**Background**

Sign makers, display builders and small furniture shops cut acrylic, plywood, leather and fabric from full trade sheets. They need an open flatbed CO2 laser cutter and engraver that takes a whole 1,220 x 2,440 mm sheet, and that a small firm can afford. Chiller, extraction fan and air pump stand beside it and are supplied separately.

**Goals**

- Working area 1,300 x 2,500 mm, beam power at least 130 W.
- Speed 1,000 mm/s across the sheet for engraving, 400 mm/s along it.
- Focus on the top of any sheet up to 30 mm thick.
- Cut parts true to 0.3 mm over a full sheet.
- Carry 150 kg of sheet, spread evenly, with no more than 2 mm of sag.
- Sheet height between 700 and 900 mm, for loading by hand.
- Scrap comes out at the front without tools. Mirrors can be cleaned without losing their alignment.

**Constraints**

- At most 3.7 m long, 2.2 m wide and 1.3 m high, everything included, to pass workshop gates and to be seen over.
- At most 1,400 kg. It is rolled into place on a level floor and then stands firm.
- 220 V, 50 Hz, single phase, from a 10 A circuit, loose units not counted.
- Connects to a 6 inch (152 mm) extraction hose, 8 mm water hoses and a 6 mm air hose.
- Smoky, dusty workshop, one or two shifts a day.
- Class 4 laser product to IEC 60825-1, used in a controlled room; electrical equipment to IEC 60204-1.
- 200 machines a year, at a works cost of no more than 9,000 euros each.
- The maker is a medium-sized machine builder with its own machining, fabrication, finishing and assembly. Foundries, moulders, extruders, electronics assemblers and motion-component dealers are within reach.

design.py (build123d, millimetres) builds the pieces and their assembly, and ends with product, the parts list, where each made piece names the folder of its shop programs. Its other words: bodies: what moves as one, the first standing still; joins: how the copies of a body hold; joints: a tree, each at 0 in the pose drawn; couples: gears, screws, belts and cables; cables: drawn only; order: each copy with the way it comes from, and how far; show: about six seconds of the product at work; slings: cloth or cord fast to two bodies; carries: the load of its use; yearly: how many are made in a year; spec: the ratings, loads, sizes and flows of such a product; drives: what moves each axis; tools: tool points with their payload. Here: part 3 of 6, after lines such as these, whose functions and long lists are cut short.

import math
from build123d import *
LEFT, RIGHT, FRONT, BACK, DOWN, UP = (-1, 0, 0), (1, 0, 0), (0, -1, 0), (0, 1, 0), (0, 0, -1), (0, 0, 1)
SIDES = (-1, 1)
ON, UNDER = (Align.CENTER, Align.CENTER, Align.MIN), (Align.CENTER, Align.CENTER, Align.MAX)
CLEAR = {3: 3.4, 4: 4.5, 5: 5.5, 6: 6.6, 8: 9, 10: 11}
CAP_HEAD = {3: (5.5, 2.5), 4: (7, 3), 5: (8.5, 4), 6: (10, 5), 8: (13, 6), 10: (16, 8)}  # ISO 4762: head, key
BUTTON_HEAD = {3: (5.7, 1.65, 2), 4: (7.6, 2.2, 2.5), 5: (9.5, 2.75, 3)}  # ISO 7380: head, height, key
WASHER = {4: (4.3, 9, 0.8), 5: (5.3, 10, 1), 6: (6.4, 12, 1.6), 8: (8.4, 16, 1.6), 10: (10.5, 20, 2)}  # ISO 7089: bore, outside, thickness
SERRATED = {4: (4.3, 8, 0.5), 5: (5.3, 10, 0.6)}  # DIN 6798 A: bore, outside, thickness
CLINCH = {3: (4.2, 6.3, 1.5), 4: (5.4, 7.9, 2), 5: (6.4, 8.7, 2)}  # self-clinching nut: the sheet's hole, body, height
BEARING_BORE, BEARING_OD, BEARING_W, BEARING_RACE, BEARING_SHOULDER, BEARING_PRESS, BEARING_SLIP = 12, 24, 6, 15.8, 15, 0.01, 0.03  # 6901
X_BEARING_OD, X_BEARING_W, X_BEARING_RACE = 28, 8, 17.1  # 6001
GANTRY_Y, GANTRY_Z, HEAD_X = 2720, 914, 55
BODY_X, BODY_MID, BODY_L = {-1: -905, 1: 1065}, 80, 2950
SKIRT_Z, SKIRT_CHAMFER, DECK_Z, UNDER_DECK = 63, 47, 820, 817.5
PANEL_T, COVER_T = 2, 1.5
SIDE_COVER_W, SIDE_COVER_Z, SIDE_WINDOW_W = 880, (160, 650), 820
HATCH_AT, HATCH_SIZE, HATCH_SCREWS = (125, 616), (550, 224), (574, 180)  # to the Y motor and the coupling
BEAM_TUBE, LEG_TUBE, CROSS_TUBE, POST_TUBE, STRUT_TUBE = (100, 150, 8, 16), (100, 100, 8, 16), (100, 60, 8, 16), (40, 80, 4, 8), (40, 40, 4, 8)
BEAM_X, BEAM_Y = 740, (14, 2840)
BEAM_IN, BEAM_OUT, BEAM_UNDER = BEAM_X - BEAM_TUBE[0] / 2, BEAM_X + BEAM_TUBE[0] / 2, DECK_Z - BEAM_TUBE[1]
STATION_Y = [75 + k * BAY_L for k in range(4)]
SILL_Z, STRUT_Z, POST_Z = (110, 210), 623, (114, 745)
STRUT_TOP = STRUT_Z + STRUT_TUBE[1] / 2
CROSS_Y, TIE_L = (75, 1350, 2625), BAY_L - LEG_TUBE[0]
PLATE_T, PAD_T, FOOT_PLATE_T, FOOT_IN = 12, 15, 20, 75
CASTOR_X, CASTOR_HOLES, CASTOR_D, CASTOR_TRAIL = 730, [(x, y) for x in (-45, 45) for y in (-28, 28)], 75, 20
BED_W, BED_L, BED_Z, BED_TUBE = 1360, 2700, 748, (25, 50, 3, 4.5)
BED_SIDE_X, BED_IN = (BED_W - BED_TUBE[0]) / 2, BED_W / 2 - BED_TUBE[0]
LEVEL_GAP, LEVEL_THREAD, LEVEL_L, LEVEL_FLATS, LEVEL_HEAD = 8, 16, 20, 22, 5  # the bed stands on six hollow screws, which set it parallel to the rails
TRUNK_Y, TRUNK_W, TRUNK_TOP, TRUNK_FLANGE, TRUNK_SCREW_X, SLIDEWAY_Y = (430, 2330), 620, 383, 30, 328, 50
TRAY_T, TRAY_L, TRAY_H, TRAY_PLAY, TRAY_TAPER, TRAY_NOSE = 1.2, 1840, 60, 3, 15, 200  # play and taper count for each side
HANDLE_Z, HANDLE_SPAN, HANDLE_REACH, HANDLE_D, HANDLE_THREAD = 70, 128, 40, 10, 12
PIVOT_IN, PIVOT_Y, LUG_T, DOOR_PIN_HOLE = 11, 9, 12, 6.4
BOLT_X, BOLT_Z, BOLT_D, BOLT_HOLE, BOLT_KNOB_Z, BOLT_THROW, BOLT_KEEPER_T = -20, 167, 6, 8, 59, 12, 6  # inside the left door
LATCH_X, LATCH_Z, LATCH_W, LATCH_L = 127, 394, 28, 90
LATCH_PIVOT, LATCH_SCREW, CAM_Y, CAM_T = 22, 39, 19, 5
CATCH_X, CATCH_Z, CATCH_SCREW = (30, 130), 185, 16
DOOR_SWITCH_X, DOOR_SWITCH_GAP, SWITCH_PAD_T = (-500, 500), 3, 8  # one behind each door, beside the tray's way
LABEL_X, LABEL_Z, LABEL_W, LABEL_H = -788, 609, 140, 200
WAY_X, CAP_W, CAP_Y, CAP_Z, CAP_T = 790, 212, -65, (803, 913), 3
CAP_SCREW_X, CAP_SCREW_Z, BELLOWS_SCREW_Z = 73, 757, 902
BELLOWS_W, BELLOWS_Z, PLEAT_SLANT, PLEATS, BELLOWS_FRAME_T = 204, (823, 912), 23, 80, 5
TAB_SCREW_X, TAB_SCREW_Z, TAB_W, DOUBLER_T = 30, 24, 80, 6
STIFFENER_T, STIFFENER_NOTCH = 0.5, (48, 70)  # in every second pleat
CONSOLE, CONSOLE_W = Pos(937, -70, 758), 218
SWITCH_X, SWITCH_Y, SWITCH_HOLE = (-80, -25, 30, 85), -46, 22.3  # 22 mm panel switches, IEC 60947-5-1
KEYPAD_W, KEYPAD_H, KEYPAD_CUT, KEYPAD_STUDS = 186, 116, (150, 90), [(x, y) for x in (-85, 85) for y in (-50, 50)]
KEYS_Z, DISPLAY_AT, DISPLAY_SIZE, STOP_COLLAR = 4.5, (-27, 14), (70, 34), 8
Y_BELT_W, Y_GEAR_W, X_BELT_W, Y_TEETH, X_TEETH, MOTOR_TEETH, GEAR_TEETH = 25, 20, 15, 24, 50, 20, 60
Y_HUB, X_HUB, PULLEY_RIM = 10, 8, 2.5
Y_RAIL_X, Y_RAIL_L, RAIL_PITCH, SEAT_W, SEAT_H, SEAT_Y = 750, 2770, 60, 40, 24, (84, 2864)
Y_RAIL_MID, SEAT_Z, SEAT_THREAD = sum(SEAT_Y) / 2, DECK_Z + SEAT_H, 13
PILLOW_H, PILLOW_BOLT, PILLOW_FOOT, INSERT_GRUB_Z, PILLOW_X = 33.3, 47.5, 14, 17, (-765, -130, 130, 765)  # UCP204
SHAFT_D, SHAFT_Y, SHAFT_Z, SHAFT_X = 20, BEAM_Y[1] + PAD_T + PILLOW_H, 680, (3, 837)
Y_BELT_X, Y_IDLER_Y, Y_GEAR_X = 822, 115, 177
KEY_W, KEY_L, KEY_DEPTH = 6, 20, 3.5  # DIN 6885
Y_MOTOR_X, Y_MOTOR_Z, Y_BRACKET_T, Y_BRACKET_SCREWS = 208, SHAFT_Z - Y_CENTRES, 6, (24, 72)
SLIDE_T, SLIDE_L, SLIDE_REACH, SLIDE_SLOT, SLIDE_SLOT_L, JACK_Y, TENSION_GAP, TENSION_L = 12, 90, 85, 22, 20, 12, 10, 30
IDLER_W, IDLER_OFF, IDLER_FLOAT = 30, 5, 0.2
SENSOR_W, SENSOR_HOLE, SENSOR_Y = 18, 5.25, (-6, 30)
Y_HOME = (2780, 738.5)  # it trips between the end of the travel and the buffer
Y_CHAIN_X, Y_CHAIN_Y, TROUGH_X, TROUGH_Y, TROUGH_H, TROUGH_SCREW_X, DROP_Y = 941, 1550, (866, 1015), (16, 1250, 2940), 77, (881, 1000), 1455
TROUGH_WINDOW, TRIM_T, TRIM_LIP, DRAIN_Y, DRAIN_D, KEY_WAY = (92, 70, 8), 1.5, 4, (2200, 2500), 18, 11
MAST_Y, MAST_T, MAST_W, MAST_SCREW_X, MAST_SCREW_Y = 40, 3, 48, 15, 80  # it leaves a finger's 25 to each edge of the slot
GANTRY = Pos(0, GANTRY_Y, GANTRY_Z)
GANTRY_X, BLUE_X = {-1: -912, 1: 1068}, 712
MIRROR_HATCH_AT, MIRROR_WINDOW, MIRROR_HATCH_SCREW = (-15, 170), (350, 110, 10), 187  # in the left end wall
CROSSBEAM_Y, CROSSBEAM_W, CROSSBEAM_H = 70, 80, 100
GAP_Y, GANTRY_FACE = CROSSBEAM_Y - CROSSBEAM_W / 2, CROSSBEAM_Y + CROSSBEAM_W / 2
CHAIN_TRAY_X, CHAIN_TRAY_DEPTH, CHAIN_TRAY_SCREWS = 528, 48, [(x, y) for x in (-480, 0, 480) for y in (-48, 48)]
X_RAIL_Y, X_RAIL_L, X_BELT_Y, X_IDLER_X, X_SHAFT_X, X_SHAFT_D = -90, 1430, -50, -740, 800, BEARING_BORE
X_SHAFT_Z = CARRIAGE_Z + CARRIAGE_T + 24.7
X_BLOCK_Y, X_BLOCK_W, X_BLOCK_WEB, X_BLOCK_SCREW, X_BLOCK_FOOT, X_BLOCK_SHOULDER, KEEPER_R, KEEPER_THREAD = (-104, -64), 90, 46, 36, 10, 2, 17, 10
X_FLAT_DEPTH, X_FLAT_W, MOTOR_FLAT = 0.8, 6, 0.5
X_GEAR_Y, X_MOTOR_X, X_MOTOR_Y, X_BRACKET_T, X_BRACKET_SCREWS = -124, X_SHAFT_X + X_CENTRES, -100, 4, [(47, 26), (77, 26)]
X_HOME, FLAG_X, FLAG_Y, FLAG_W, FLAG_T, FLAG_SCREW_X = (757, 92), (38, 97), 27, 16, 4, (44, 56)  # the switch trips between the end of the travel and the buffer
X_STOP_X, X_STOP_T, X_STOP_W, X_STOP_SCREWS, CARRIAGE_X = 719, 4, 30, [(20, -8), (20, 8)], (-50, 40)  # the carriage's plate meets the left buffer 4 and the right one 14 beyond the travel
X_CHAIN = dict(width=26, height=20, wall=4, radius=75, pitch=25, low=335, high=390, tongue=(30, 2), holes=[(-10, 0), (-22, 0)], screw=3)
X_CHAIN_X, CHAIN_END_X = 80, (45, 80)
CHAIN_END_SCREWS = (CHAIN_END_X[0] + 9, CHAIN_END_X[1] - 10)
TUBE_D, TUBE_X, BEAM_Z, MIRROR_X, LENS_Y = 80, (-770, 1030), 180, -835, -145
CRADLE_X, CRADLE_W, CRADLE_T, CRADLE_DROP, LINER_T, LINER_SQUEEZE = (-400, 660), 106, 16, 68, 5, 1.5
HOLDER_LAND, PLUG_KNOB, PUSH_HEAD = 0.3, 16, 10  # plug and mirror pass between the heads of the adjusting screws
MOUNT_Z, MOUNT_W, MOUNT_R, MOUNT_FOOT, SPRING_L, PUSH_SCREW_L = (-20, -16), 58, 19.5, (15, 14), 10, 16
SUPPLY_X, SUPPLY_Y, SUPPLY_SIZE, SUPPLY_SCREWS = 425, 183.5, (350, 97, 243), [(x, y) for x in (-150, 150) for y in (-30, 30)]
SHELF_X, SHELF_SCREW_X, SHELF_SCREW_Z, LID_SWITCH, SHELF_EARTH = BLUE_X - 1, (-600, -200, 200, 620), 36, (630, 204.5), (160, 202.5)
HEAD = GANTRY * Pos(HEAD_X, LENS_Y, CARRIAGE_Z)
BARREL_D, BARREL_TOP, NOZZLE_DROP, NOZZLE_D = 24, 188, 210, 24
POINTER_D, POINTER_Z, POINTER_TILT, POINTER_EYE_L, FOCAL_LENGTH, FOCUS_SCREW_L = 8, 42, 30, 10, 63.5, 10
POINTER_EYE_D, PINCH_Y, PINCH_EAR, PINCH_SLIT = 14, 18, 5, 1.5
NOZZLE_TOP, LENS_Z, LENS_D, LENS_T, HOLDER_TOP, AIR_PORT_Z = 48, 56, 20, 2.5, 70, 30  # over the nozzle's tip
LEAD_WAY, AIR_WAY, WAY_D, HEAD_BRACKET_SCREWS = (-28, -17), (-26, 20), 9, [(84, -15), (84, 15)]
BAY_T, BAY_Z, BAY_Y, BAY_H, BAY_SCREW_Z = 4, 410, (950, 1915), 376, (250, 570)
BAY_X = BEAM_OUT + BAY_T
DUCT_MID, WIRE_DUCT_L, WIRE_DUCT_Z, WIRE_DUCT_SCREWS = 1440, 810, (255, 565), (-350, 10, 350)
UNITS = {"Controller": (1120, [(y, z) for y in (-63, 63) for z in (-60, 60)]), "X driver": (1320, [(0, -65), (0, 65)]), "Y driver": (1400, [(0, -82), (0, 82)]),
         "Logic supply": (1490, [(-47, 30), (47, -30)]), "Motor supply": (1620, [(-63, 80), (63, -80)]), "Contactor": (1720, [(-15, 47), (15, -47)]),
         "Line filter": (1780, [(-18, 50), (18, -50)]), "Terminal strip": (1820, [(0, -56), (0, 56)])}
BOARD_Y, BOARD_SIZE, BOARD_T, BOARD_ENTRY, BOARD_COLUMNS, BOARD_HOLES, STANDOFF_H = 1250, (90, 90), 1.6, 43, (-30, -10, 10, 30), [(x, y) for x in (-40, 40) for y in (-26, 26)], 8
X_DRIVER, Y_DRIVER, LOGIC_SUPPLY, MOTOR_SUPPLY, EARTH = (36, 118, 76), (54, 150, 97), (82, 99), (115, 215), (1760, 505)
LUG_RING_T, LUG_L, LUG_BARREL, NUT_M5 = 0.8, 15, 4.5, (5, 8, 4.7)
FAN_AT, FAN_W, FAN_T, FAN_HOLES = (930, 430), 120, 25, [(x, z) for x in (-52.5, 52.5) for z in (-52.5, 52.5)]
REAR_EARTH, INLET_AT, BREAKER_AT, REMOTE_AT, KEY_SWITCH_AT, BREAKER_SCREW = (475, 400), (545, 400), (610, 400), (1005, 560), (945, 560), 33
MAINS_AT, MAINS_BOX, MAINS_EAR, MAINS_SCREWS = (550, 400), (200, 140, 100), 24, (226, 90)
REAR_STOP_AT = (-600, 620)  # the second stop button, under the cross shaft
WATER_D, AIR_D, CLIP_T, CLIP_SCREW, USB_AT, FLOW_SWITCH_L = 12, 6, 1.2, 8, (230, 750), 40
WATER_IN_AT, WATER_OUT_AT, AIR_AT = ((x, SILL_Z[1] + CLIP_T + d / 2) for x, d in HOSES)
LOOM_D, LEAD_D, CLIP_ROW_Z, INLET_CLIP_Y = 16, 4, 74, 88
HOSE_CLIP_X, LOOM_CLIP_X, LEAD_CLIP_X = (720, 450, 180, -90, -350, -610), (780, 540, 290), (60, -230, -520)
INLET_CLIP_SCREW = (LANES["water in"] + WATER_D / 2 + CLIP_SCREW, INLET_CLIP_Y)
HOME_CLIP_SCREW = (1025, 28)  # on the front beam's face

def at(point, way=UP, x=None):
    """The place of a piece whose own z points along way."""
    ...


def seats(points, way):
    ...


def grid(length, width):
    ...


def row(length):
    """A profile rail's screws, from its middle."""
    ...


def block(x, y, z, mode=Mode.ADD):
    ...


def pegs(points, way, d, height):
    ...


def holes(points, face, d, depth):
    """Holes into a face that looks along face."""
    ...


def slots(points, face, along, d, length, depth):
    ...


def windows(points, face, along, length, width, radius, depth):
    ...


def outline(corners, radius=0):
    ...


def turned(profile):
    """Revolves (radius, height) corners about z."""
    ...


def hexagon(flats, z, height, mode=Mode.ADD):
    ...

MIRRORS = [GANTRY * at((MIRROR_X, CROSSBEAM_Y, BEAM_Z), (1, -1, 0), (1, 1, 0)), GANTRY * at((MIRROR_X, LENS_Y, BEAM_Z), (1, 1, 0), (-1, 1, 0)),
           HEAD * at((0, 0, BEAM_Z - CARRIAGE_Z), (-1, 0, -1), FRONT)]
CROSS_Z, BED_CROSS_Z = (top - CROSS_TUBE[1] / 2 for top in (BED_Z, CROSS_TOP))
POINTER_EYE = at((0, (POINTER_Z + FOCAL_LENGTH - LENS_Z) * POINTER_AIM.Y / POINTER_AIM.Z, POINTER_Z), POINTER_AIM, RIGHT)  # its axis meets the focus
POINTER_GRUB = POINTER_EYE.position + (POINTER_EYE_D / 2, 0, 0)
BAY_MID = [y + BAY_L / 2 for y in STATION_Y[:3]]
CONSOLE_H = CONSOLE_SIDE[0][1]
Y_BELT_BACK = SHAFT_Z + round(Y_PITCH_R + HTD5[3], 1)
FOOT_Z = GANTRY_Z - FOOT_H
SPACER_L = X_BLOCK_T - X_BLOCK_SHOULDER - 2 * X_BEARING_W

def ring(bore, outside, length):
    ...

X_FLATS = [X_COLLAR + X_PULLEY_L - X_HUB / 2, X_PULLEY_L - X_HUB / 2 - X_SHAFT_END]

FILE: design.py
def make_interlock_board():
    with BuildPart() as board:
        with BuildSketch():
            Rectangle(*BOARD_SIZE)
        extrude(amount=BOARD_T)
        holes([(x, y, 0) for x, y in BOARD_HOLES], DOWN, 3.2, BOARD_T)
    return board.part


# Standard parts

def cap_screw(d, length):
    head, key = CAP_HEAD[d]
    with BuildPart() as screw:
        turned([(0, -length), (0.38 * d, -length), (d / 2, 0.12 * d - length), (d / 2, 0), (head / 2, 0), (head / 2, 0.9 * d), (head / 2 - 0.08 * d, d), (0, d)])
        hexagon(key, d, -0.55 * d, Mode.SUBTRACT)
    return screw.part


def button_screw(d, length):
    head, height, key = BUTTON_HEAD[d]
    with BuildPart() as screw:
        turned([(0, -length), (0.38 * d, -length), (d / 2, 0.12 * d - length), (d / 2, 0), (head / 2, 0), (head / 2, 0.15 * height), (0.43 * head, 0.5 * height), (0.65 * key, height), (0, height)])
        hexagon(key, height, -0.6 * height, Mode.SUBTRACT)
    return screw.part


def set_screw(d, length):
    with BuildPart() as screw:
        turned([(0, -length), (0.38 * d, -length), (d / 2, 0.12 * d - length), (d / 2, 0), (0, 0)])
        hexagon(d / 2, 0, -0.4 * length, Mode.SUBTRACT)
    return screw.part


def thumb_screw(length):
    """DIN 464 M4."""
    with BuildPart() as screw:
        turned([(0, -length), (1.5, -length), (2, 0.5 - length), (2, 0), (4, 0), (4, 6), (8, 6), (8, 9.5), (0, 9.5)])
    return screw.part


def make_adjusting_screw():
    r = PUSH_HEAD / 2
    with BuildPart() as screw:
        turned([(0, -PUSH_SCREW_L), (1.5, -PUSH_SCREW_L), (2, 0.5 - PUSH_SCREW_L), (2, 0), (r, 0), (r, PUSH_HEAD - 0.5), (r - 0.5, PUSH_HEAD), (0, PUSH_HEAD)])
    return screw.part


def make_bed_leveller():
    """The bed lies on z = 0, and its M6 screw goes through the bore."""
    with BuildPart() as screw:
        hexagon(LEVEL_FLATS, 0, -LEVEL_HEAD)
        pegs([(0, 0, -LEVEL_HEAD)], DOWN, LEVEL_THREAD, LEVEL_L)
        holes([(0, 0, 0)], UP, CLEAR[6], LEVEL_HEAD + LEVEL_L)
    return screw.part


def make_tray_handle():
    half = HANDLE_SPAN / 2
    with BuildPart() as handle:
        with BuildLine(Plane.XZ):
            FilletPolyline((-half, 0), (-half, HANDLE_REACH), (half, HANDLE_REACH), (half, 0), radius=1.5 * HANDLE_D)
        with BuildSketch():
            with Locations((-half, 0)):
                Circle(HANDLE_D / 2)
        sweep()
        holes([(s * half, 0, 0) for s in SIDES], DOWN, 5, HANDLE_THREAD)
    return handle.part


def nut(d, flats, height):
    with BuildPart() as part:
        hexagon(flats, 0, height)
        holes([(0, 0, 0)], DOWN, d, height)
    return part.part


def disc(d, height):
    with BuildPart() as part:
        Cylinder(d / 2, height, align=ON)
    return part.part


def clinch_nut(d):
    shank, body, height = CLINCH[d]
    with BuildPart() as part:
        turned([(d / 2, -0.9), (shank / 2, -0.9), (shank / 2, 0), (body / 2, 0), (body / 2, height), (d / 2, height)])
    return part.part


def make_hinge_screw():
    """ISO 7379, shoulder 6 x 10 on M5; the shoulder's end lies on z = 0."""
    with BuildPart() as screw:
        turned([(0, -9.5), (2, -9.5), (2.5, -9), (2.5, -2.4), (1.93, -2.4), (1.93, 0), (3, 0), (3, 10), (5, 10), (5, 14.1), (4.6, 14.5), (0, 14.5)])
        hexagon(3, 14.5, -2.4, Mode.SUBTRACT)
    return screw.part


def hose_clip(d):
    """A P-clip round a hose along y."""
    with BuildPart() as clip:
        block((0, d / 2 + CLIP_SCREW + 5), (-5, 5), (0, 2 * CLIP_T))
        pegs([(0, -5, d / 2 + CLIP_T)], BACK, d + 2 * CLIP_T, 10)
        holes([(0, -5, d / 2 + CLIP_T)], FRONT, d, 10)
        holes([(d / 2 + CLIP_SCREW, 0, 0)], DOWN, 4.4, 2 * CLIP_T)
    return clip.part


def edge_trim(window, t):
    """A rubber channel round a window in a sheet that lies on z = 0."""
    length, width, radius = window
    with BuildPart() as trim:
        for grown, low, high, mode in ((0, 0, t, Mode.ADD), (TRIM_LIP, -TRIM_T, 0, Mode.ADD), (TRIM_LIP, t, t + TRIM_T, Mode.ADD), (-TRIM_T, -TRIM_T, t + TRIM_T, Mode.SUBTRACT)):
            with BuildSketch(Plane.XY.offset(low)):
                RectangleRounded(length + 2 * grown, width + 2 * grown, radius + grown)
            extrude(amount=high - low, mode=mode)
    return trim.part


def make_o_ring():
    with BuildPart() as seal:
        Torus((17 + 1.5) / 2, 1.5 / 2)
    return seal.part


def make_key():
    with BuildPart() as key:
        with BuildSketch():
            SlotOverall(KEY_L, KEY_W)
        extrude(amount=KEY_W)
    return key.part


def make_standoff():
    with BuildPart() as standoff:
        with BuildSketch():
            RegularPolygon(5.5 / 2, 6, major_radius=False, rotation=30)
        extrude(amount=STANDOFF_H)
        pegs([(0, 0, 0)], DOWN, 3, 6)
        holes([(0, 0, STANDOFF_H)], UP, 3, 6)
    return standoff.part


def buffer(d, thread, stud):
    with BuildPart() as post:
        Cylinder(d / 2, d, align=ON)
        pegs([(0, 0, 0)], DOWN, thread, stud)
    return post.part


# Bought units

def rail_section(size, play):
    w, waist, h = size["w"] / 2 + play, 0.365 * size["w"] + play, size["h"]
    half = [(w, 0), (w, 0.45 * h), (waist, 0.58 * h), (waist, 0.68 * h), (w, 0.8 * h), (w, h + play)]
    return Plane.YZ * outline(half + [(-y, z) for y, z in half[::-1]])


def rail(size, length):
    with BuildPart() as bar:
        extrude(rail_section(size, 0), amount=length / 2, both=True)
        with Locations(*[(x, 0, size["h"]) for x in row(length)]):
            CounterBoreHole(size["hole"] / 2, size["head"] / 2, size["sink"])
    return bar.part


def rail_block(size):
    (length, width), low, top = size["block"], size["gap"], size["top"]
    with BuildPart() as carriage:
        block((-0.33 * length, 0.33 * length), (-width / 2, width / 2), (low, top))
        block((-length / 2, length / 2), (0.5 - width / 2, width / 2 - 0.5), (low, top - 1))
        extrude(rail_section(size, 0.05), amount=length, both=True, mode=Mode.SUBTRACT)
        holes([(x, y, top) for x, y in grid(*size["pattern"])], UP, size["screw"], size["deep"])
    return carriage.part


def motor_case(side, length, pitch, hole, flange, pilot, boss, shaft, reach):
    """The flange's face lies on z = 0; the lead leaves at -y."""
    with BuildPart() as case:
        with BuildSketch():
            RectangleRounded(side, side, 4)
        extrude(amount=-length)
        with BuildSketch(Plane.XY.offset(-flange)):
            with Locations(*grid(side, side)):
                RectangleRounded(side - pitch + 2 * hole, side - pitch + 2 * hole, hole - 0.5)
        extrude(amount=-length, mode=Mode.SUBTRACT)
        pegs([(0, 0, 0)], UP, pilot, boss)
        pegs([(0, -side / 2, 12 - length)], FRONT, 13, 8)
        holes([(x, y, 0) for x, y in grid(pitch, pitch)], UP, hole, flange)
        holes([(0, 0, boss)], UP, shaft + 0.1, length - 8)
    return case.part


def motor_shaft(size, keyed):
    r, reach = size["shaft"] / 2, size["reach"]
    with BuildPart() as shaft:
        turned([(0, 11 - size["length"]), (r, 11 - size["length"]), (r, reach - 0.5), (r - 0.5, reach), (0, reach)])
        if keyed:
            block((0, r + 2), (-2.5, 2.5), (reach - 26, reach - 1))
        else:
            block((-r, r), (r - MOTOR_FLAT, r), (4, reach), Mode.SUBTRACT)
    return shaft.part


def toothed_rim(form, teeth, belt, z):
    """A flanged rim for a belt whose middle lies at z."""
    pitch, depth, land, _ = form
    r, face = teeth * pitch / math.tau - land, belt / 2 + 1
    with BuildSketch(Plane.XY.offset(z - face)) as teeth_sketch:
        Circle(r)
        with PolarLocations(r, teeth):
            Rectangle(2 * depth, 0.58 * pitch, mode=Mode.SUBTRACT)
    extrude(teeth_sketch.sketch, amount=2 * face)
    for s in SIDES:
        pegs([(0, 0, z + s * face)], (0, 0, s), 2 * r + 6, PULLEY_RIM - 1)


def pulley(form, teeth, belt, hub, hub_l, bore, screw, key=None):
    """The hub's end lies on z = 0, the keyway at +x, the set screw at +y."""
    length = hub_l + belt + 2 * PULLEY_RIM
    with BuildPart() as wheel:
        Cylinder(hub / 2, hub_l, align=ON)
        toothed_rim(form, teeth, belt, hub_l + PULLEY_RIM + belt / 2)
        holes([(0, 0, 0)], DOWN, bore, length)
        holes([(0, hub / 2, hub_l / 2)], BACK, screw, hub / 2)
        if key:
            block((0, bore / 2 + key[1]), (-key[0] / 2, key[0] / 2), (0, length), Mode.SUBTRACT)
    return wheel.part


def idler(form, teeth, belt):
    """Bored from both ends for a 6901 bearing."""
    with BuildPart() as wheel:
        Cylinder(BEARING_OD / 2 + 4, IDLER_W, align=ON)
        toothed_rim(form, teeth, belt, IDLER_W / 2)
        holes([(0, 0, 0)], DOWN, BEARING_OD - 3, IDLER_W)
        for z, face in ((0, DOWN), (IDLER_W, UP)):
            holes([(0, 0, z)], face, BEARING_OD - BEARING_PRESS, BEARING_W)
    return wheel.part


def long_belt(form, pitch_r, width, span):
    _, _, land, back = form
    outside = round(pitch_r + back, 1)
    with BuildPart() as belt:
        with BuildSketch():
            with Locations((span / 2, 0)):
                SlotCenterToCenter(span, 2 * outside)
                SlotCenterToCenter(span, 2 * pitch_r, mode=Mode.SUBTRACT)
            with Locations((span / 2, pitch_r - land)):
                Rectangle(span + 2, land + 0.3, align=(Align.CENTER, Align.MIN))
        extrude(amount=width / 2, both=True)
    return belt.part


def motor_belt(form, width, span):
    pitch, _, land, back = form
    with BuildPart() as belt:
        for grown, mode in ((back, Mode.ADD), (-land, Mode.SUBTRACT)):
            large, small = (teeth * pitch / math.tau + grown for teeth in (GEAR_TEETH, MOTOR_TEETH))
            sine = (large - small) / span
            cosine = math.sqrt(1 - sine ** 2)
            with BuildSketch():
                Circle(large)
                with Locations((span, 0)):
                    Circle(small)
                Polygon((large * sine, -large * cosine), (span + small * sine, -small * cosine), (span + small * sine, small * cosine), (large * sine, large * cosine), align=None)
            extrude(amount=width / 2, both=True, mode=mode)
    return belt.part


def make_pillow_block():
    """UCP204: the foot lies on z = 0, the bolts along y, the shaft along x."""
    with BuildPart() as housing:
        with BuildSketch():
            RectangleRounded(38, 127, 10)
        extrude(amount=PILLOW_FOOT)
        with BuildSketch(Plane.YZ):
            with Locations((0, PILLOW_H)):
                Circle(31.7)
            Polygon((-35, 1), (35, 1), (31, PILLOW_H), (-31, PILLOW_H), align=None)
        extrude(amount=12.5, both=True)
        holes([(19, 0, PILLOW_H)], RIGHT, 28.3, 38)
        slots([(0, s * PILLOW_BOLT, 0) for s in SIDES], DOWN, BACK, 13, 18, PILLOW_FOOT)
        pegs([(0, 0, PILLOW_H + 31)], UP, 6, 8)
    return housing.part


def make_pillow_insert():
    with BuildPart() as insert:
        turned([(10, -14), (16, -14), (16, -12.7), (14.1, -12.7), (14.1, 12.7), (16, 12.7), (16, 21), (10, 21)])
        holes([(0, 16, INSERT_GRUB_Z)], BACK, 6, 16)
    return insert.part


def make_coupling():
    with BuildPart() as coupling:
        turned([(10, -32.5), (21, -32.5), (21, 32.5), (10, 32.5)])
        block((0, 21), (-1, 1), (-33, 33), Mode.SUBTRACT)
        with Locations(*seats([(15.5, 8, z) for z in (-24, -9, 9, 24)], BACK)):
            Cylinder(5, 20, align=ON, mode=Mode.SUBTRACT)
            Cylinder(4.25, 5, align=ON)
            Cylinder(2.5, 16, align=UNDER)
    return coupling.part


def make_castor_fork():
    with BuildPart() as fork:
        with BuildSketch():
            RectangleRounded(110, 76, 8)
        extrude(amount=-4)
        pegs([(0, 0, -4)], DOWN, 64, 13.9)
        holes([(x, y, 0) for x, y in CASTOR_HOLES], UP, CLEAR[8], 4)
    return fork.part


def make_castor_yoke():
    axle = CASTOR_D / 2 - SILL_Z[0]
    with BuildPart() as yoke:
        block((-20, 20), (-28, 28), (-24, -18))
        for s in SIDES:
            extrude(Plane.YZ.offset(s * 20) * outline([(28, -24), (-28, -24), (-CASTOR_TRAIL - 14, axle - 10), (8 - CASTOR_TRAIL, axle - 12)]), amount=-s * 3.5)
        pegs([(-23, -CASTOR_TRAIL, axle)], RIGHT, 12, 46)
    return yoke.part


def make_castor_wheel():
    with BuildPart() as wheel:
        turned([(6.05, -16), (CASTOR_D / 2 - 3, -16), (CASTOR_D / 2, -13), (CASTOR_D / 2, 13), (CASTOR_D / 2 - 3, 16), (6.05, 16)])
    return wheel.part


def make_levelling_foot():
    with BuildPart() as foot:
        turned([(0, 0), (40, 0), (40, 7), (16, 20), (8, 20), (8, 128), (0, 128)])
        hexagon(17, 20, 10)
    return foot.part


def bellows(length, wall):
    """A pleated way cover from an end cap at y = 0 to the gantry; heights count from its skirts. The closer its pleats, the deeper they fold.
    Its stiffeners slide on the side beam and on the deck or ledge, and one of their two notches runs over the rail's seat."""
    height, t, frame_in = BELLOWS_Z[1] - BELLOWS_Z[0], BELLOWS_FRAME_T, 2

    def arch(y, inset, thick):
        x, z = BELLOWS_W / 2 - inset, height - inset
        return Plane.XZ.offset(-y) * outline([(-x, 0), (-x, z), (x, z), (x, 0), (x - thick, 0), (x - thick, z - thick), (thick - x, z - thick), (thick - x, 0)])
    step, tab = (length - 2 * t) / (2 * PLEATS), GANTRY_Z + TAB_SCREW_Z - BELLOWS_Z[0]
    depth = round(math.sqrt(PLEAT_SLANT ** 2 - step ** 2))
    with BuildPart() as cover:
        loft([arch(t + k * step, 0 if k % 2 else depth - wall, wall) for k in range(2 * PLEATS + 1)], ruled=True)
        for y in (0, length - t):
            extrude(arch(y, frame_in, PLEAT_SLANT - frame_in), amount=t, dir=BACK)
        with BuildSketch(*[Plane.XZ.offset(-t - k * step) for k in range(1, 2 * PLEATS, 4)]) as stiffeners:
            with Locations((0, DECK_Z - BELLOWS_Z[0])):
                Rectangle(BELLOWS_W - 1.6 * wall, BELLOWS_Z[1] - DECK_Z - 0.8 * wall, align=(Align.CENTER, Align.MIN))
                with Locations(*[(s * (WAY_X - Y_RAIL_X), 0) for s in SIDES]):
                    Rectangle(*STIFFENER_NOTCH, align=(Align.CENTER, Align.MIN), mode=Mode.SUBTRACT)
        extrude(stiffeners.sketch, amount=STIFFENER_T / 2, both=True)
        block((-TAB_W / 2, TAB_W / 2), (length - t, length), (height - frame_in, tab + 8))
        holes([(s * CAP_SCREW_X, 0, BELLOWS_SCREW_Z - BELLOWS_Z[0]) for s in SIDES], FRONT, 4, t)
        holes([(s * TAB_SCREW_X, length, tab) for s in SIDES], BACK, CLEAR[4], t)
    return cover.part


BELLOWS_Y = (CAP_Y + CAP_T, BODY_L - CAP_Y - CAP_T)


def make_front_bellows():
    return bellows(GANTRY_Y - GANTRY_FACE - BELLOWS_Y[0], 1)


def make_rear_bellows():
    return bellows(BELLOWS_Y[1] - GANTRY_Y - GANTRY_FACE, 6)


def chain(width, height, wall, radius, pitch, low, high, tongue, holes, screw):
    """A cable chain: its fixed mouth is at the origin, and it runs along x to its loop."""
    mid, bar = height / 2, height / 10
    with BuildLine(Plane.XZ) as path:
        Line((0, mid), (low, mid))
        ThreePointArc((low, mid), (low + radius, mid + radius), (low, mid + 2 * radius))
        Line((low, mid + 2 * radius), (low - high, mid + 2 * radius))
    spine = path.wire()
    count = int(spine.length / pitch)
    links = [at(spine @ ((k + 0.5) / count), BACK, spine % ((k + 0.5) / count)) for k in range(count)]
    with BuildSketch() as band:
        with Locations((low, mid + radius)):
            Circle(radius + mid)
            Circle(radius - mid, mode=Mode.SUBTRACT)
            Rectangle(radius + height, 3 * radius, align=(Align.MAX, Align.CENTER), mode=Mode.SUBTRACT)
        for length, z in ((low, mid), (high, mid + 2 * radius)):
            with Locations((low, z)):
                Rectangle(length, height, align=(Align.MAX, Align.CENTER))
    with BuildPart() as part:
        for s in SIDES:
            extrude(Plane.XZ.offset(s * width / 2) * band.sketch, amount=-s * wall)
        with Locations(*[link * Pos(0, s * (mid - bar / 2 - 0.5)) for link in links for s in SIDES]):
            Box(0.4 * pitch, bar, width - wall)
        with Locations(*[link * Pos(0, 0, s * width / 2) for link in links for s in SIDES]):
            Box(1, 2 * height, 2, mode=Mode.SUBTRACT)
        block((-tongue[0], 3), (wall / 2 - width / 2, width / 2 - wall / 2), (0, tongue[1]))
        with Locations(*holes):
            Hole(CLEAR[screw] / 2, tongue[1])
    return part.part


def make_y_chain_end():
    with BuildPart() as end:
        block((-MAST_W / 2, MAST_W / 2), (0, 40), (0, 20))
        holes([(s * MAST_SCREW_X, 0, 10) for s in SIDES], FRONT, 5, 15)
    return end.part


def make_x_chain_end():
    with BuildPart() as end:
        block(CHAIN_END_X, (-X_CHAIN["width"] / 2, X_CHAIN["width"] / 2), (-4, 0))
        holes([(x, 0, 0) for x in CHAIN_END_SCREWS], UP, 3, 4)
    return end.part


def make_sensor():
    """An inductive switch that looks along y."""
    with BuildPart() as sensor:
        block((-SENSOR_W / 2, SENSOR_W / 2), SENSOR_Y, (0, SENSOR_W))
        chamfer(sensor.faces().sort_by(Axis.Y)[-1].edges(), 1)
        holes([(s * SENSOR_HOLE, 0, 0) for s in SIDES], DOWN, CLEAR[3], SENSOR_W)
    return sensor.part


TUBE_L, NECK_R, STUB_IN, PIN_IN, STUB_TIP = TUBE_X[1] - TUBE_X[0], 18, 60, 38, (32, 46)


def make_laser_tube():
    """Along z from the outlet, y up: gas jacket, water jacket and bore, with a water stub and an electrode at each neck."""
    r, ends = TUBE_D / 2, ((0, 1), (TUBE_L, -1))
    outside = [(NECK_R, 20), (NECK_R, 78), (r, 110), (r, TUBE_L - 110), (NECK_R, TUBE_L - 78), (NECK_R, TUBE_L - 20)]
    with BuildPart() as glass:
        turned([(6, 20), *outside, (6, TUBE_L - 20)])
        revolve(Plane.XZ * outline([(NECK_R - 2, 84), (r - 2.5, 112), (r - 2.5, TUBE_L - 112), (NECK_R - 2, TUBE_L - 84)]), Axis.Z, mode=Mode.SUBTRACT)
        revolve(Plane.XZ * outline([(8, 50), (13.5, 50), (13.5, TUBE_L - 50), (8, TUBE_L - 50)]), Axis.Z, mode=Mode.SUBTRACT)
        for z, s in ends:
            pegs([(0, NECK_R - 3, z + s * STUB_IN)], BACK, 11, STUB_TIP[1] + 6 - NECK_R + 3)
            pegs([(0, STUB_TIP[1], z + s * STUB_IN)], RIGHT, 9, STUB_TIP[0])
            holes([(0, STUB_TIP[1] + 3.5, z + s * STUB_IN)], BACK, 6.5, STUB_TIP[1] - 8)
            holes([(STUB_TIP[0], STUB_TIP[1], z + s * STUB_IN)], RIGHT, 6, STUB_TIP[0])
            pegs([(NECK_R - 2, 0, z + s * PIN_IN)], RIGHT, 6, 16)
    return glass.part


def make_tube_optic():
    with BuildPart() as cell:
        turned([(7, 0), (17, 0), (17, 7), (13, 7), (13, 10), (20, 10), (20, 20), (7, 20)])
    return cell.part


def make_anode_cap():
    """Covers the whole pin, down to the glass."""
    with BuildPart() as boot:
        turned([(2.8, 0), (9, 0), (9, 18), (5, 26), (0, 26), (0, 14), (2.8, 14)])
    return boot.part


def make_anode_boot():
    """Shuts in the mirror cell at the high-voltage end; its lip grips the glass neck, and is sealed to it with neutral silicone."""
    lip = NECK_R - 0.5
    with BuildPart() as boot:
        turned([(0, -4), (21, -4), (23, -2), (23, 28), (lip, 28), (lip, 20), (19.4, 20), (19.4, 0), (0, 0)])
    return boot.part


def make_liner():
    with BuildPart() as strip:
        with BuildSketch(Plane.YZ):
            Circle(TUBE_D / 2 + LINER_T - LINER_SQUEEZE)
            Circle(TUBE_D / 2 - LINER_SQUEEZE, mode=Mode.SUBTRACT)
            Rectangle(2 * TUBE_D, TUBE_D, align=(Align.CENTER, Align.MIN), mode=Mode.SUBTRACT)
        extrude(amount=CRADLE_T / 2, both=True)
    return strip.part


def make_lens():
    with BuildPart() as lens:
        with BuildSketch(Plane.XZ):
            with BuildLine():
                Polyline((0, LENS_T + 0.4), (0, 0), (LENS_D / 2, 0), (LENS_D / 2, LENS_T), (8, LENS_T))
                RadiusArc((8, LENS_T), (0, LENS_T + 0.4), -80.2)
            make_face()
        revolve(axis=Axis.Z)
    return lens.part


ELBOW_H = 9.5


def make_air_elbow():
    with BuildPart() as elbow:
        pegs([(0, 0, 0)], DOWN, 5, 4)
        hexagon(8, 0, 4)
        pegs([(0, 0, 4)], UP, 9, 11)
        pegs([(0, 0, ELBOW_H)], RIGHT, 10.5, 20)
        holes([(20, 0, ELBOW_H)], RIGHT, 6, 14)
        holes([(20, 0, ELBOW_H)], RIGHT, 3, 21)
        holes([(0, 0, -4)], DOWN, 2.5, 14)
    return elbow.part


def make_pointer():
    collar = POINTER_EYE_L / 2
    with BuildPart() as module:
        turned([(0, -17), (POINTER_D / 2, -17), (POINTER_D / 2, collar), (5.5, collar), (5.5, collar + 6), (0, collar + 6)])
    return module.part


def make_pointer_clamp():
    z = (POINTER_Z - 4, POINTER_Z + 4)
    with BuildPart() as clamp:
        pegs([(0, 0, z[0])], UP, NOZZLE_D + 7, z[1] - z[0])
        block((-PINCH_EAR, PINCH_EAR), (POINTER_EYE.position.Y + 3, PINCH_Y + 4), z)
        holes([(0, 0, z[1])], UP, NOZZLE_D, z[1] - z[0])
        block((-PINCH_SLIT / 2, PINCH_SLIT / 2), (0, PINCH_Y + 4), z, Mode.SUBTRACT)
        holes([(PINCH_EAR, PINCH_Y, POINTER_Z)], RIGHT, CLEAR[3], PINCH_EAR)
        holes([(-PINCH_EAR, PINCH_Y, POINTER_Z)], LEFT, 3, PINCH_EAR)
        with Locations(POINTER_EYE):
            Cylinder(POINTER_EYE_D / 2, POINTER_EYE_L)
            Cylinder(POINTER_D / 2, 3 * POINTER_EYE_L, mode=Mode.SUBTRACT)
            with Locations((0, 0, POINTER_EYE_L / 2)):
                Cylinder(POINTER_D, POINTER_EYE_L, align=ON, mode=Mode.SUBTRACT)
        holes([POINTER_GRUB], RIGHT, 3, POINTER_EYE_D / 2)
    return clamp.part

def make_laser_supply():
    length, width, height = SUPPLY_SIZE
    with BuildPart() as supply:
        Box(length, width, height, align=ON)
        block((-length / 2 - 12, -length / 2), (10, 28), (90, 150))  # mains and the six control terminals
        pegs([(length / 2, 20, BEAM_Z - PANEL_T)], RIGHT, 16, 10)  # high voltage
        pegs([(-length / 2, -38, BEAM_Z - PANEL_T)], LEFT, 8, 6)  # return
        with BuildSketch(Plane.YZ.offset(length / 2)):
            with Locations((0, 110)):
                for radius, mode in ((42, Mode.ADD), (35, Mode.SUBTRACT), (30, Mode.ADD), (23, Mode.SUBTRACT)):
                    Circle(radius, mode=mode)
        extrude(amount=-4, mode=Mode.SUBTRACT)
        holes([(x, y, 0) for x, y in SUPPLY_SCREWS], DOWN, 4, 10)
    return supply.part


def unit(name, width, height, depth):
    """The case of a unit on the electrical plate, with an ear under each screw."""
    Box(width, height, depth, align=ON)
    for x, y in UNITS[name][1]:
        block((min(x, 0) - 5, max(x, 0) + 5), (min(y, 0) - 5, max(y, 0) + 5), (0, PANEL_T))
    holes([(x, y, 0) for x, y in UNITS[name][1]], DOWN, CLEAR[4], PANEL_T)


def terminals(x, y, z):
    block(x, y, z)
    holes([(k, sum(y) / 2, z[1]) for k in range(int(x[0]) + 4, int(x[1]) - 2, 8)], UP, 3.5, 1)


def make_controller():
    with BuildPart() as case:
        unit("Controller", 112, 150, 32)
        for s in SIDES:
            terminals((-50, 50), (s * 75, s * 85), (6, 21))
    return case.part


def driver(name, width, height, depth):
    with BuildPart() as case:
        unit(name, width, height, depth)
        with Locations(*[(width / 2, y, 0) for y in range(12 - height // 2, height // 2 - 8, 8)]):
            Box(width / 2, 5, depth, align=ON, mode=Mode.SUBTRACT)
        for s in SIDES:
            terminals((-12, 5), (s * 8, s * (height / 2 - 9)), (depth, depth + 12))
    return case.part


def power_supply(name, width, height):
    with BuildPart() as case:
        unit(name, width, height, 30)
        block((-width / 2, width / 2), (-height / 2, 14 - height / 2), (21, 30), Mode.SUBTRACT)
        holes([(x, 7 - height / 2, 21) for x in range(-30, 31, 10)], UP, 5.2, 1)
        slots([(x, height / 4, 30) for x in range(-30, 31, 10)], UP, BACK, 4, height / 3, 1)
    return case.part


def make_contactor():
    with BuildPart() as case:
        unit("Contactor", 45, 80, 55)
        block((-20, 20), (-22, 22), (55, 85))
        holes([(x, y, 55) for x in (-14, 0, 14) for y in (-32, 32)], UP, 6.5, 2)
    return case.part


def make_line_filter():
    with BuildPart() as case:
        unit("Line filter", 50, 85, 30)
        for s in SIDES:
            block((-9, 9), (s * 42, s * 52), (7, 21))
    return case.part


def make_terminal_strip():
    with BuildPart() as strip:
        unit("Terminal strip", 20, 100, 25)
        holes([(x, y, 25) for x in (-5, 5) for y in range(-42, 43, 12)], UP, 5.2, 1)
    return strip.part


def make_earth_lug():
    with BuildPart() as lug:
        add(ring(*WASHER[5][:2], LUG_RING_T))
        block((4, LUG_L), (-2, 2), (0, LUG_RING_T))
        pegs([(7, 0, LUG_BARREL / 2 + 0.2)], RIGHT, LUG_BARREL, LUG_L - 7)
    return lug.part


def make_wire_duct():
    with BuildPart() as duct:
        Box(WIRE_DUCT_L, 60, 45, align=ON)
        block((-WIRE_DUCT_L, WIRE_DUCT_L), (-28, 28), (PANEL_T, 45), Mode.SUBTRACT)
        with Locations(*[(x, 0, 7) for x in range(-380, 381, 20)]):
            Box(11, 60, 40, align=ON, mode=Mode.SUBTRACT)
        slots([(x, 0, 0) for x in WIRE_DUCT_SCREWS], DOWN, RIGHT, CLEAR[4], 12, PANEL_T)
    return duct.part


def make_fan():
    with BuildPart() as fan:
        with BuildSketch():
            RectangleRounded(FAN_W, FAN_W, 6)
            Circle(57, mode=Mode.SUBTRACT)
            Circle(21)
        extrude(amount=FAN_T)
        with PolarLocations(39, 4, 45):
            Box(40, 4, 3, align=ON)
        with Locations(*[Rot(0, 0, k * 360 / 7) * Pos(37, 0, 14) * Rot(35, 0, 0) for k in range(7)]):
            Box(35, 26, 1.2)
        holes([(x, y, 0) for x, y in FAN_HOLES], DOWN, CLEAR[4], FAN_T)
    return fan.part


def make_breaker():
    """Its face lies behind the panel, at z = 0."""
    with BuildPart() as breaker:
        Box(36, 80, 50, align=UNDER)
        block((-18, 18), (-22.5, 22.5), (0, 12))
        block((-15, 15), (-2, 8), (12, 20))
        holes([(0, s * BREAKER_SCREW, 0) for s in SIDES], UP, 3, 8)
    return breaker.part


def panel_part(thread, head, rise, depth, bore=0, pit=0):
    """A part that goes through one hole of a panel, with a nut on its barrel."""
    with BuildPart() as part:
        turned([(0, -depth), (thread / 2 - 2, -depth), (thread / 2 - 2, -14), (thread / 2, -14), (thread / 2, 0), (head / 2, 0), (head / 2, rise - 0.8), (head / 2 - 1, rise), (0, rise)])
        if bore:
            holes([(0, 0, rise)], UP, bore, pit)
    return part.part


def bulkhead(barb, body=0):
    """A barb on each side; with body, a flow switch of that length lies behind its hexagon."""
    with BuildPart() as fitting:
        turned([(0, -34), (barb / 2, -34), (barb / 2, -14), (8, -14), (8, 0), (barb / 2, 0), (barb / 2, 26 + body), (0, 26 + body)])
        hexagon(22, 0, 6)
        if body:
            block((-13, 13), (-13, 13), (6, 6 + body))
        holes([(0, 0, -34)], DOWN, barb - 3, 60 + body)
    return fitting.part


def make_stop_head():
    with BuildPart() as head:
        turned([(0, STOP_COLLAR), (13, STOP_COLLAR), (13, 16), (20, 17), (20, 23), (17, 27), (9, 29), (0, 29)])
    return head.part


def make_keypad():
    with BuildPart() as keypad:
        with BuildSketch():
            RectangleRounded(KEYPAD_W, KEYPAD_H, 4)
        extrude(amount=6)
        chamfer(keypad.faces().sort_by(Axis.Z)[-1].edges(), 1.5)
        windows([(0, 0, 6)], UP, RIGHT, KEYPAD_W - 20, KEYPAD_H - 18, 3, 6 - KEYS_Z)
        Box(KEYPAD_CUT[0] - 3, KEYPAD_CUT[1] - 3, 20, align=UNDER)
        pegs([(x, y, 0) for x, y in KEYPAD_STUDS], DOWN, 3, 8)
    return keypad.part


def make_display():
    with BuildPart() as display:
        with BuildSketch():
            RectangleRounded(*DISPLAY_SIZE, 3)
        extrude(amount=0.8)
    return display.part


def make_keys():
    """The membrane with its ring of arrow keys and its two groups of keys."""
    with BuildPart() as keys:
        with BuildSketch():
            RectangleRounded(KEYPAD_W - 21, KEYPAD_H - 19, 3)
            with Locations(DISPLAY_AT):
                RectangleRounded(DISPLAY_SIZE[0] + 1, DISPLAY_SIZE[1] + 1, 3, mode=Mode.SUBTRACT)
        extrude(amount=0.3)
        with BuildSketch():
            with Locations((52, 19)):
                Circle(21)
                Circle(9, mode=Mode.SUBTRACT)
                with PolarLocations(0, 2, 45, 180):
                    Rectangle(44, 3, mode=Mode.SUBTRACT)
                Circle(6)
            with Locations(*[(x, -34) for x in (-58, -36, -14, 24, 46, 68)], (40, -15), (62, -15)):
                RectangleRounded(19, 12, 3)
        extrude(amount=1.4)
    return keys.part


def make_latch_body():
    with BuildPart() as body:
        with BuildSketch():
            SlotOverall(LATCH_L, LATCH_W, rotation=90)
        extrude(amount=5)
        chamfer(body.faces().sort_by(Axis.Z)[-1].edges(), 1)
        Box(20, 66, CAM_Y - 0.1, align=UNDER)
        pegs([(0, -25, 5)], UP, 13, 1.5)  # the release button
        holes([(0, LATCH_PIVOT, 5)], UP, 9.1, 30)
        holes([(0, s * LATCH_SCREW, 0) for s in SIDES], DOWN, 3, 4)
    return body.part


def make_latch_handle():
    with BuildPart() as handle:
        with BuildSketch(Plane.XY.offset(5.1)):
            with Locations((0, -13)):
                RectangleRounded(17, 48, 5)
        extrude(amount=3)
        pegs([(0, 0, 6)], DOWN, 9, CAM_Y + 6)
        block((-3, 3), (-3, 3), (0.3 - CAM_Y - CAM_T, -CAM_Y))
        holes([(0, 0, 0.3 - CAM_Y - CAM_T)], DOWN, 4, 10)
    return handle.part


def make_bolt_guide():
    with BuildPart() as guide:
        block((-8, 8), (COVER_T - PIVOT_Y, 4.5), (0, 90))
        holes([(0, 0, 0)], DOWN, BOLT_D + 0.2, 90)
        slots([(0, 4.5, BOLT_KNOB_Z + BOLT_THROW / 2)], BACK, UP, BOLT_D - 0.8, BOLT_THROW + BOLT_D - 0.8, 4.5)
    return guide.part


def make_door_bolt():
    with BuildPart() as bolt:
        turned([(0, -14), (BOLT_D / 2 - 1, -14), (BOLT_D / 2, -13), (BOLT_D / 2, 76), (0, 76)])
        pegs([(0, 0, BOLT_KNOB_Z)], BACK, BOLT_D - 1, 8)
        pegs([(0, 8, BOLT_KNOB_Z)], BACK, 10, 6)
    return bolt.part


CATCH_DEPTH = STATION_Y[0] - LEG_TUBE[0] / 2 - COVER_T


def make_magnetic_catch():
    with BuildPart() as catch:
        Box(46, 14, 5, align=ON)
        Box(22, 14, CATCH_DEPTH, align=ON)
        holes([(s * CATCH_SCREW, 0, 0) for s in SIDES], DOWN, CLEAR[3], 5)
    return catch.part


def make_label():
    with BuildPart() as label:
        Box(LABEL_W, LABEL_H, 0.2, align=ON)
    return label.part


# Where the copies stand

HALF_TURN, QUARTER_TURN = Rot(0, 0, 180), Rot(0, 0, 90)


def on(frame, places):
    return [frame * place for place in places]


def spots(points):
    return [Pos(*point) for point in points]


def both_sides(x, y, z):
    """On the left turned half round."""
    return [Pos(-x, y, z) * HALF_TURN, Pos(x, y, z)]


def lifted(places, height):
    return [place * Pos(0, 0, height) for place in places]


SILL_MID, SILL_Y = sum(SILL_Z) / 2, STATION_Y[0] - LEG_TUBE[0] / 2
FEET = [(s * BEAM_X, y) for s in SIDES for y in (BAY_MID[0] + FOOT_IN - TIE_L / 2, BAY_MID[1], BAY_MID[2] - FOOT_IN + TIE_L / 2)]
CASTORS = spots((BODY_MID + s * CASTOR_X, y, SILL_Z[0]) for y in STATION_Y[::3] for s in SIDES)
SWIVELS = [castor * Rot(0, 0, turn) for castor, turn in zip(CASTORS, (-35, -10, 0, 0))]
TRUNK = Pos(0, TRUNK_Y[0], SILL_Z[1])
HANDLE = TRUNK * at((0, -TRAY_T, PANEL_T + HANDLE_Z), FRONT, RIGHT)
BED_FEET = spots((s * BED_SIDE_X, y, BED_Z) for s in SIDES for y in CROSS_Y)
SIDE_COVERS = [at((BODY_X[s], y, sum(SIDE_COVER_Z) / 2), (s, 0, 0), (0, s, 0)) for s in SIDES for y in BAY_MID]
CAPS = [Pos(s * WAY_X, y, CAP_SCREW_Z) * turn for y, turn in ((0, Rot()), (BODY_L, HALF_TURN)) for s in SIDES]
BELLOWS = [Pos(s * WAY_X, y, BELLOWS_Z[0]) * turn for y, turn in zip(BELLOWS_Y, (Rot(), HALF_TURN)) for s in SIDES]
LATCH = at((LATCH_X, 0, LATCH_Z), FRONT, RIGHT)
DOOR_BOLT = Pos(BOLT_X, PIVOT_Y, BOLT_Z)
CAM = LATCH * Pos(0, LATCH_PIVOT, -CAM_Y - CAM_T)
CATCHES = [at((x, SILL_Y, CATCH_Z), FRONT, RIGHT) for x in CATCH_X]
DOOR_SWITCHES = [at((x, COVER_T + DOOR_SWITCH_GAP + SENSOR_Y[1], SILL_Z[1] + SWITCH_PAD_T), UP, LEFT) for x in DOOR_SWITCH_X]
ARM_TOP = CONSOLE.position.Z
SWITCHES = on(CONSOLE, spots((x, SWITCH_Y, CONSOLE_H) for x in SWITCH_X))

Y_RAILS = [Pos(s * Y_RAIL_X, Y_RAIL_MID, SEAT_Z) * QUARTER_TURN for s in SIDES]
Y_STOPS = [at((s * Y_RAIL_X, y, SEAT_Z), (0, end, 0), (-end, 0, 0)) for s in SIDES for y, end in zip(SEAT_Y, SIDES)]
GANTRY_FEET = both_sides(WAY_X, GANTRY_Y, FOOT_Z)
PILLOWS = [at((x, BEAM_Y[1] + PAD_T, SHAFT_Z), BACK, RIGHT) for x in PILLOW_X]
INSERTS = [at((x, SHAFT_Y, SHAFT_Z), (-x, 0, 0), (0, -x, 0)) for x in PILLOW_X]
Y_PULLEYS = [at((s * (Y_BELT_X - Y_BELT_W / 2 - PULLEY_RIM - Y_HUB), SHAFT_Y, SHAFT_Z), (s, 0, 0), UP) for s in SIDES]
Y_GEAR_HUB = Y_GEAR_W / 2 + PULLEY_RIM + Y_HUB
Y_GEAR = at((Y_GEAR_X - Y_GEAR_HUB, SHAFT_Y, SHAFT_Z), RIGHT, UP)
Y_MOTOR = at((Y_MOTOR_X, SHAFT_Y, Y_MOTOR_Z), LEFT, FRONT)
Y_PINION = Y_MOTOR * Pos(0, 0, Y_MOTOR_X - Y_GEAR_X - Y_GEAR_HUB)
Y_CLAMPS = [Pos(s * Y_BELT_X, GANTRY_Y, Y_BELT_BACK) * QUARTER_TURN for s in SIDES]
Y_SENSOR, Y_MOUTH = at((BEAM_OUT, *Y_HOME), RIGHT, FRONT), at((Y_CHAIN_X, Y_CHAIN_Y, STRUT_TOP + PANEL_T), UP, BACK)

# The left and right Y idlers and the X idler: each slide, the way out of its beam, and its axle
SLIDES = [at((x, Y_IDLER_Y, SHAFT_Z), RIGHT, BACK) for x in (-BEAM_OUT - SLIDE_T, BEAM_OUT)] + [GANTRY * at((X_IDLER_X, -GAP_Y, X_SHAFT_Z), BACK, RIGHT)]
SLIDE_FACES = [(0, DOWN), (SLIDE_T, UP), (SLIDE_T, UP)]
AXLES = [slide * at((0, 0, z), way) for slide, (z, way) in zip(SLIDES, [*SLIDE_FACES[:2], (0, DOWN)])]
IDLER_BEARINGS = [axle * Pos(0, 0, IDLER_OFF + z) for axle in AXLES for z in (0, IDLER_W - BEARING_W)]


def on_slides(along):
    return [slide * at((x, SLIDE_REACH, z), way) for slide, (z, way) in zip(SLIDES, SLIDE_FACES) for x in along]


X_RAIL = GANTRY * Pos(0, X_RAIL_Y, CROSSBEAM_H)
X_STOPS = on(GANTRY, both_sides(X_STOP_X, X_RAIL_Y, CROSSBEAM_H))
X_SHAFT = GANTRY * at((X_SHAFT_X, X_BLOCK_Y[1], X_SHAFT_Z), BACK, LEFT)
X_BEARINGS = [X_SHAFT * Pos(0, 0, z) for z in (-X_BEARING_W, -2 * X_BEARING_W - SPACER_L)]
X_PULLEY, X_GEAR = (X_SHAFT * at((0, 0, z + X_HUB / 2), DOWN, LEFT) for z in X_FLATS)
X_MOTOR = GANTRY * at((X_MOTOR_X, X_MOTOR_Y, X_SHAFT_Z), FRONT, UP)
X_PINION = X_MOTOR * Pos(0, 0, X_MOTOR_Y - X_GEAR_Y - X_BELT_W / 2 - PULLEY_RIM - X_HUB)
X_BRACKET = GANTRY * Pos(X_MOTOR_X, X_MOTOR_Y, CROSSBEAM_H)
X_SENSOR, X_MOUTH = GANTRY * at((X_HOME[0], -GANTRY_FACE, X_HOME[1]), FRONT, RIGHT), GANTRY * at((X_CHAIN_X, 0, PANEL_T - CHAIN_TRAY_DEPTH), UP, LEFT)
TUBE = GANTRY * at((TUBE_X[0], CROSSBEAM_Y, BEAM_Z), RIGHT, BACK)
CRADLES = on(GANTRY, spots((x, CROSSBEAM_Y, BEAM_Z) for x in CRADLE_X))
SUPPLY, LID_SENSOR = GANTRY * Pos(SUPPLY_X, SUPPLY_Y, PANEL_T), GANTRY * Pos(*LID_SWITCH, PANEL_T)
MIRROR_HATCH = GANTRY * at((GANTRY_X[-1], *MIRROR_HATCH_AT), LEFT, BACK)
BARREL = HEAD * Pos(0, 0, -NOZZLE_DROP)
NOZZLE = BARREL * Rot(0, 0, math.degrees(math.atan2(AIR_WAY[1], AIR_WAY[0])))
ELBOW = NOZZLE * at((NOZZLE_D / 2, 0, AIR_PORT_Z), RIGHT, UP)

PLATE = at((BAY_X, DUCT_MID, BAY_Z), RIGHT, BACK)
REAR_Y = BODY_L - PANEL_T
EARTH_POINTS = [at((BAY_X, *EARTH), RIGHT, UP), at((REAR_EARTH[0], REAR_Y, REAR_EARTH[1]), FRONT, RIGHT), GANTRY * Pos(*SHELF_EARTH, PANEL_T)]
EARTH_LUGS = [[point * Pos(0, 0, SERRATED[5][2] + NUT_M5[2] + k * LUG_RING_T) * Rot(0, 0, -90 * k) for k in range(count)] for point, count in zip(EARTH_POINTS, (2, 2, 1))]
HATCH = at((HATCH_AT[0], BODY_L, HATCH_AT[1]), BACK, RIGHT)
FAN = at((FAN_AT[0], REAR_Y, FAN_AT[1]), FRONT, RIGHT)
BREAKER = at((BREAKER_AT[0], REAR_Y, BREAKER_AT[1]), BACK, RIGHT)
MAINS = at((MAINS_AT[0], REAR_Y, MAINS_AT[1]), FRONT, RIGHT)
INLET, REMOTE, KEY_SWITCH, REAR_STOP = (at((x, BODY_L, z), BACK) for x, z in (INLET_AT, REMOTE_AT, KEY_SWITCH_AT, REAR_STOP_AT))
WATER_IN, WATER_OUT, AIR_IN = (at((x, REAR_Y, z), FRONT, RIGHT) for x, z in (WATER_IN_AT, WATER_OUT_AT, AIR_AT))
USB = at((BODY_X[1], *USB_AT), RIGHT)


def on_plate(points, height):
    return seats([(BAY_X + height, y, z) for y, z in points], RIGHT)


def behind(*places, t=PANEL_T):
    """The far side of what each of these stands on."""
    return [place * at((0, 0, -t), DOWN) for place in places]


def on_mounts(points, z, way):
    return [mirror * at((x, y, z), way) for mirror in MIRRORS for x, y in points]


def clip_at(screw, face, tab, d):
    """A P-clip on the gantry, by the place of its screw; its tab points along tab."""
    return GANTRY * at(screw, face, tab) * Pos(-d / 2 - CLIP_SCREW, 0, 0)


def clip_row(along, tab, d):
    return [clip_at((x, GANTRY_FACE, CLIP_ROW_Z), BACK, tab, d) for x in along]


GANTRY_CLIPS = {  # the size that each holds, and its places
    "Hose clip": (WATER_D, [*clip_row(HOSE_CLIP_X, DOWN, WATER_D), clip_at((*INLET_CLIP_SCREW, CROSSBEAM_H), UP, RIGHT, WATER_D)]),
    "Loom clip": (LOOM_D, clip_row(LOOM_CLIP_X, UP, LOOM_D)),
    "Lead clip": (LEAD_D, [*clip_row(LEAD_CLIP_X, UP, LEAD_D), clip_at((HOME_CLIP_SCREW[0], -GANTRY_FACE, HOME_CLIP_SCREW[1]), FRONT, RIGHT, LEAD_D)]),
}

PLACES = {
    "Left side beam": [Pos(-BEAM_X, BEAM_Y[0], DECK_Z - BEAM_TUBE[1] / 2)],
    "Right side beam": [Pos(BEAM_X, BEAM_Y[0], DECK_Z - BEAM_TUBE[1] / 2)],
    "Leg": spots([(-BEAM_X, y, SILL_Z[1]) for y in STATION_Y] + [(BEAM_X, y, SILL_Z[1]) for y in STATION_Y[::3]]),
    "Bay leg": spots((BEAM_X, y, SILL_Z[1]) for y in STATION_Y[1:3]),
    "Front sill": [Pos(0, STATION_Y[0], SILL_MID)],
    "Middle sill": spots((0, y, SILL_MID) for y in STATION_Y[1:3]),
    "Rear sill": [Pos(0, STATION_Y[3], SILL_MID)],
    "End tie": [Pos(s * BEAM_X, y, SILL_MID) * turn for s in SIDES for y, turn in zip(BAY_MID[::2], (Rot(), HALF_TURN))],
    "Middle tie": spots((s * BEAM_X, BAY_MID[1], SILL_MID) for s in SIDES),
    "End cross member": [Pos(0, CROSS_Y[0], BED_CROSS_Z), Pos(0, CROSS_Y[2], BED_CROSS_Z) * HALF_TURN],
    "Middle cross member": [Pos(0, CROSS_Y[1], BED_CROSS_Z)],
    "Drive cross member": [Pos(0, STATION_Y[3], CROSS_Z)],
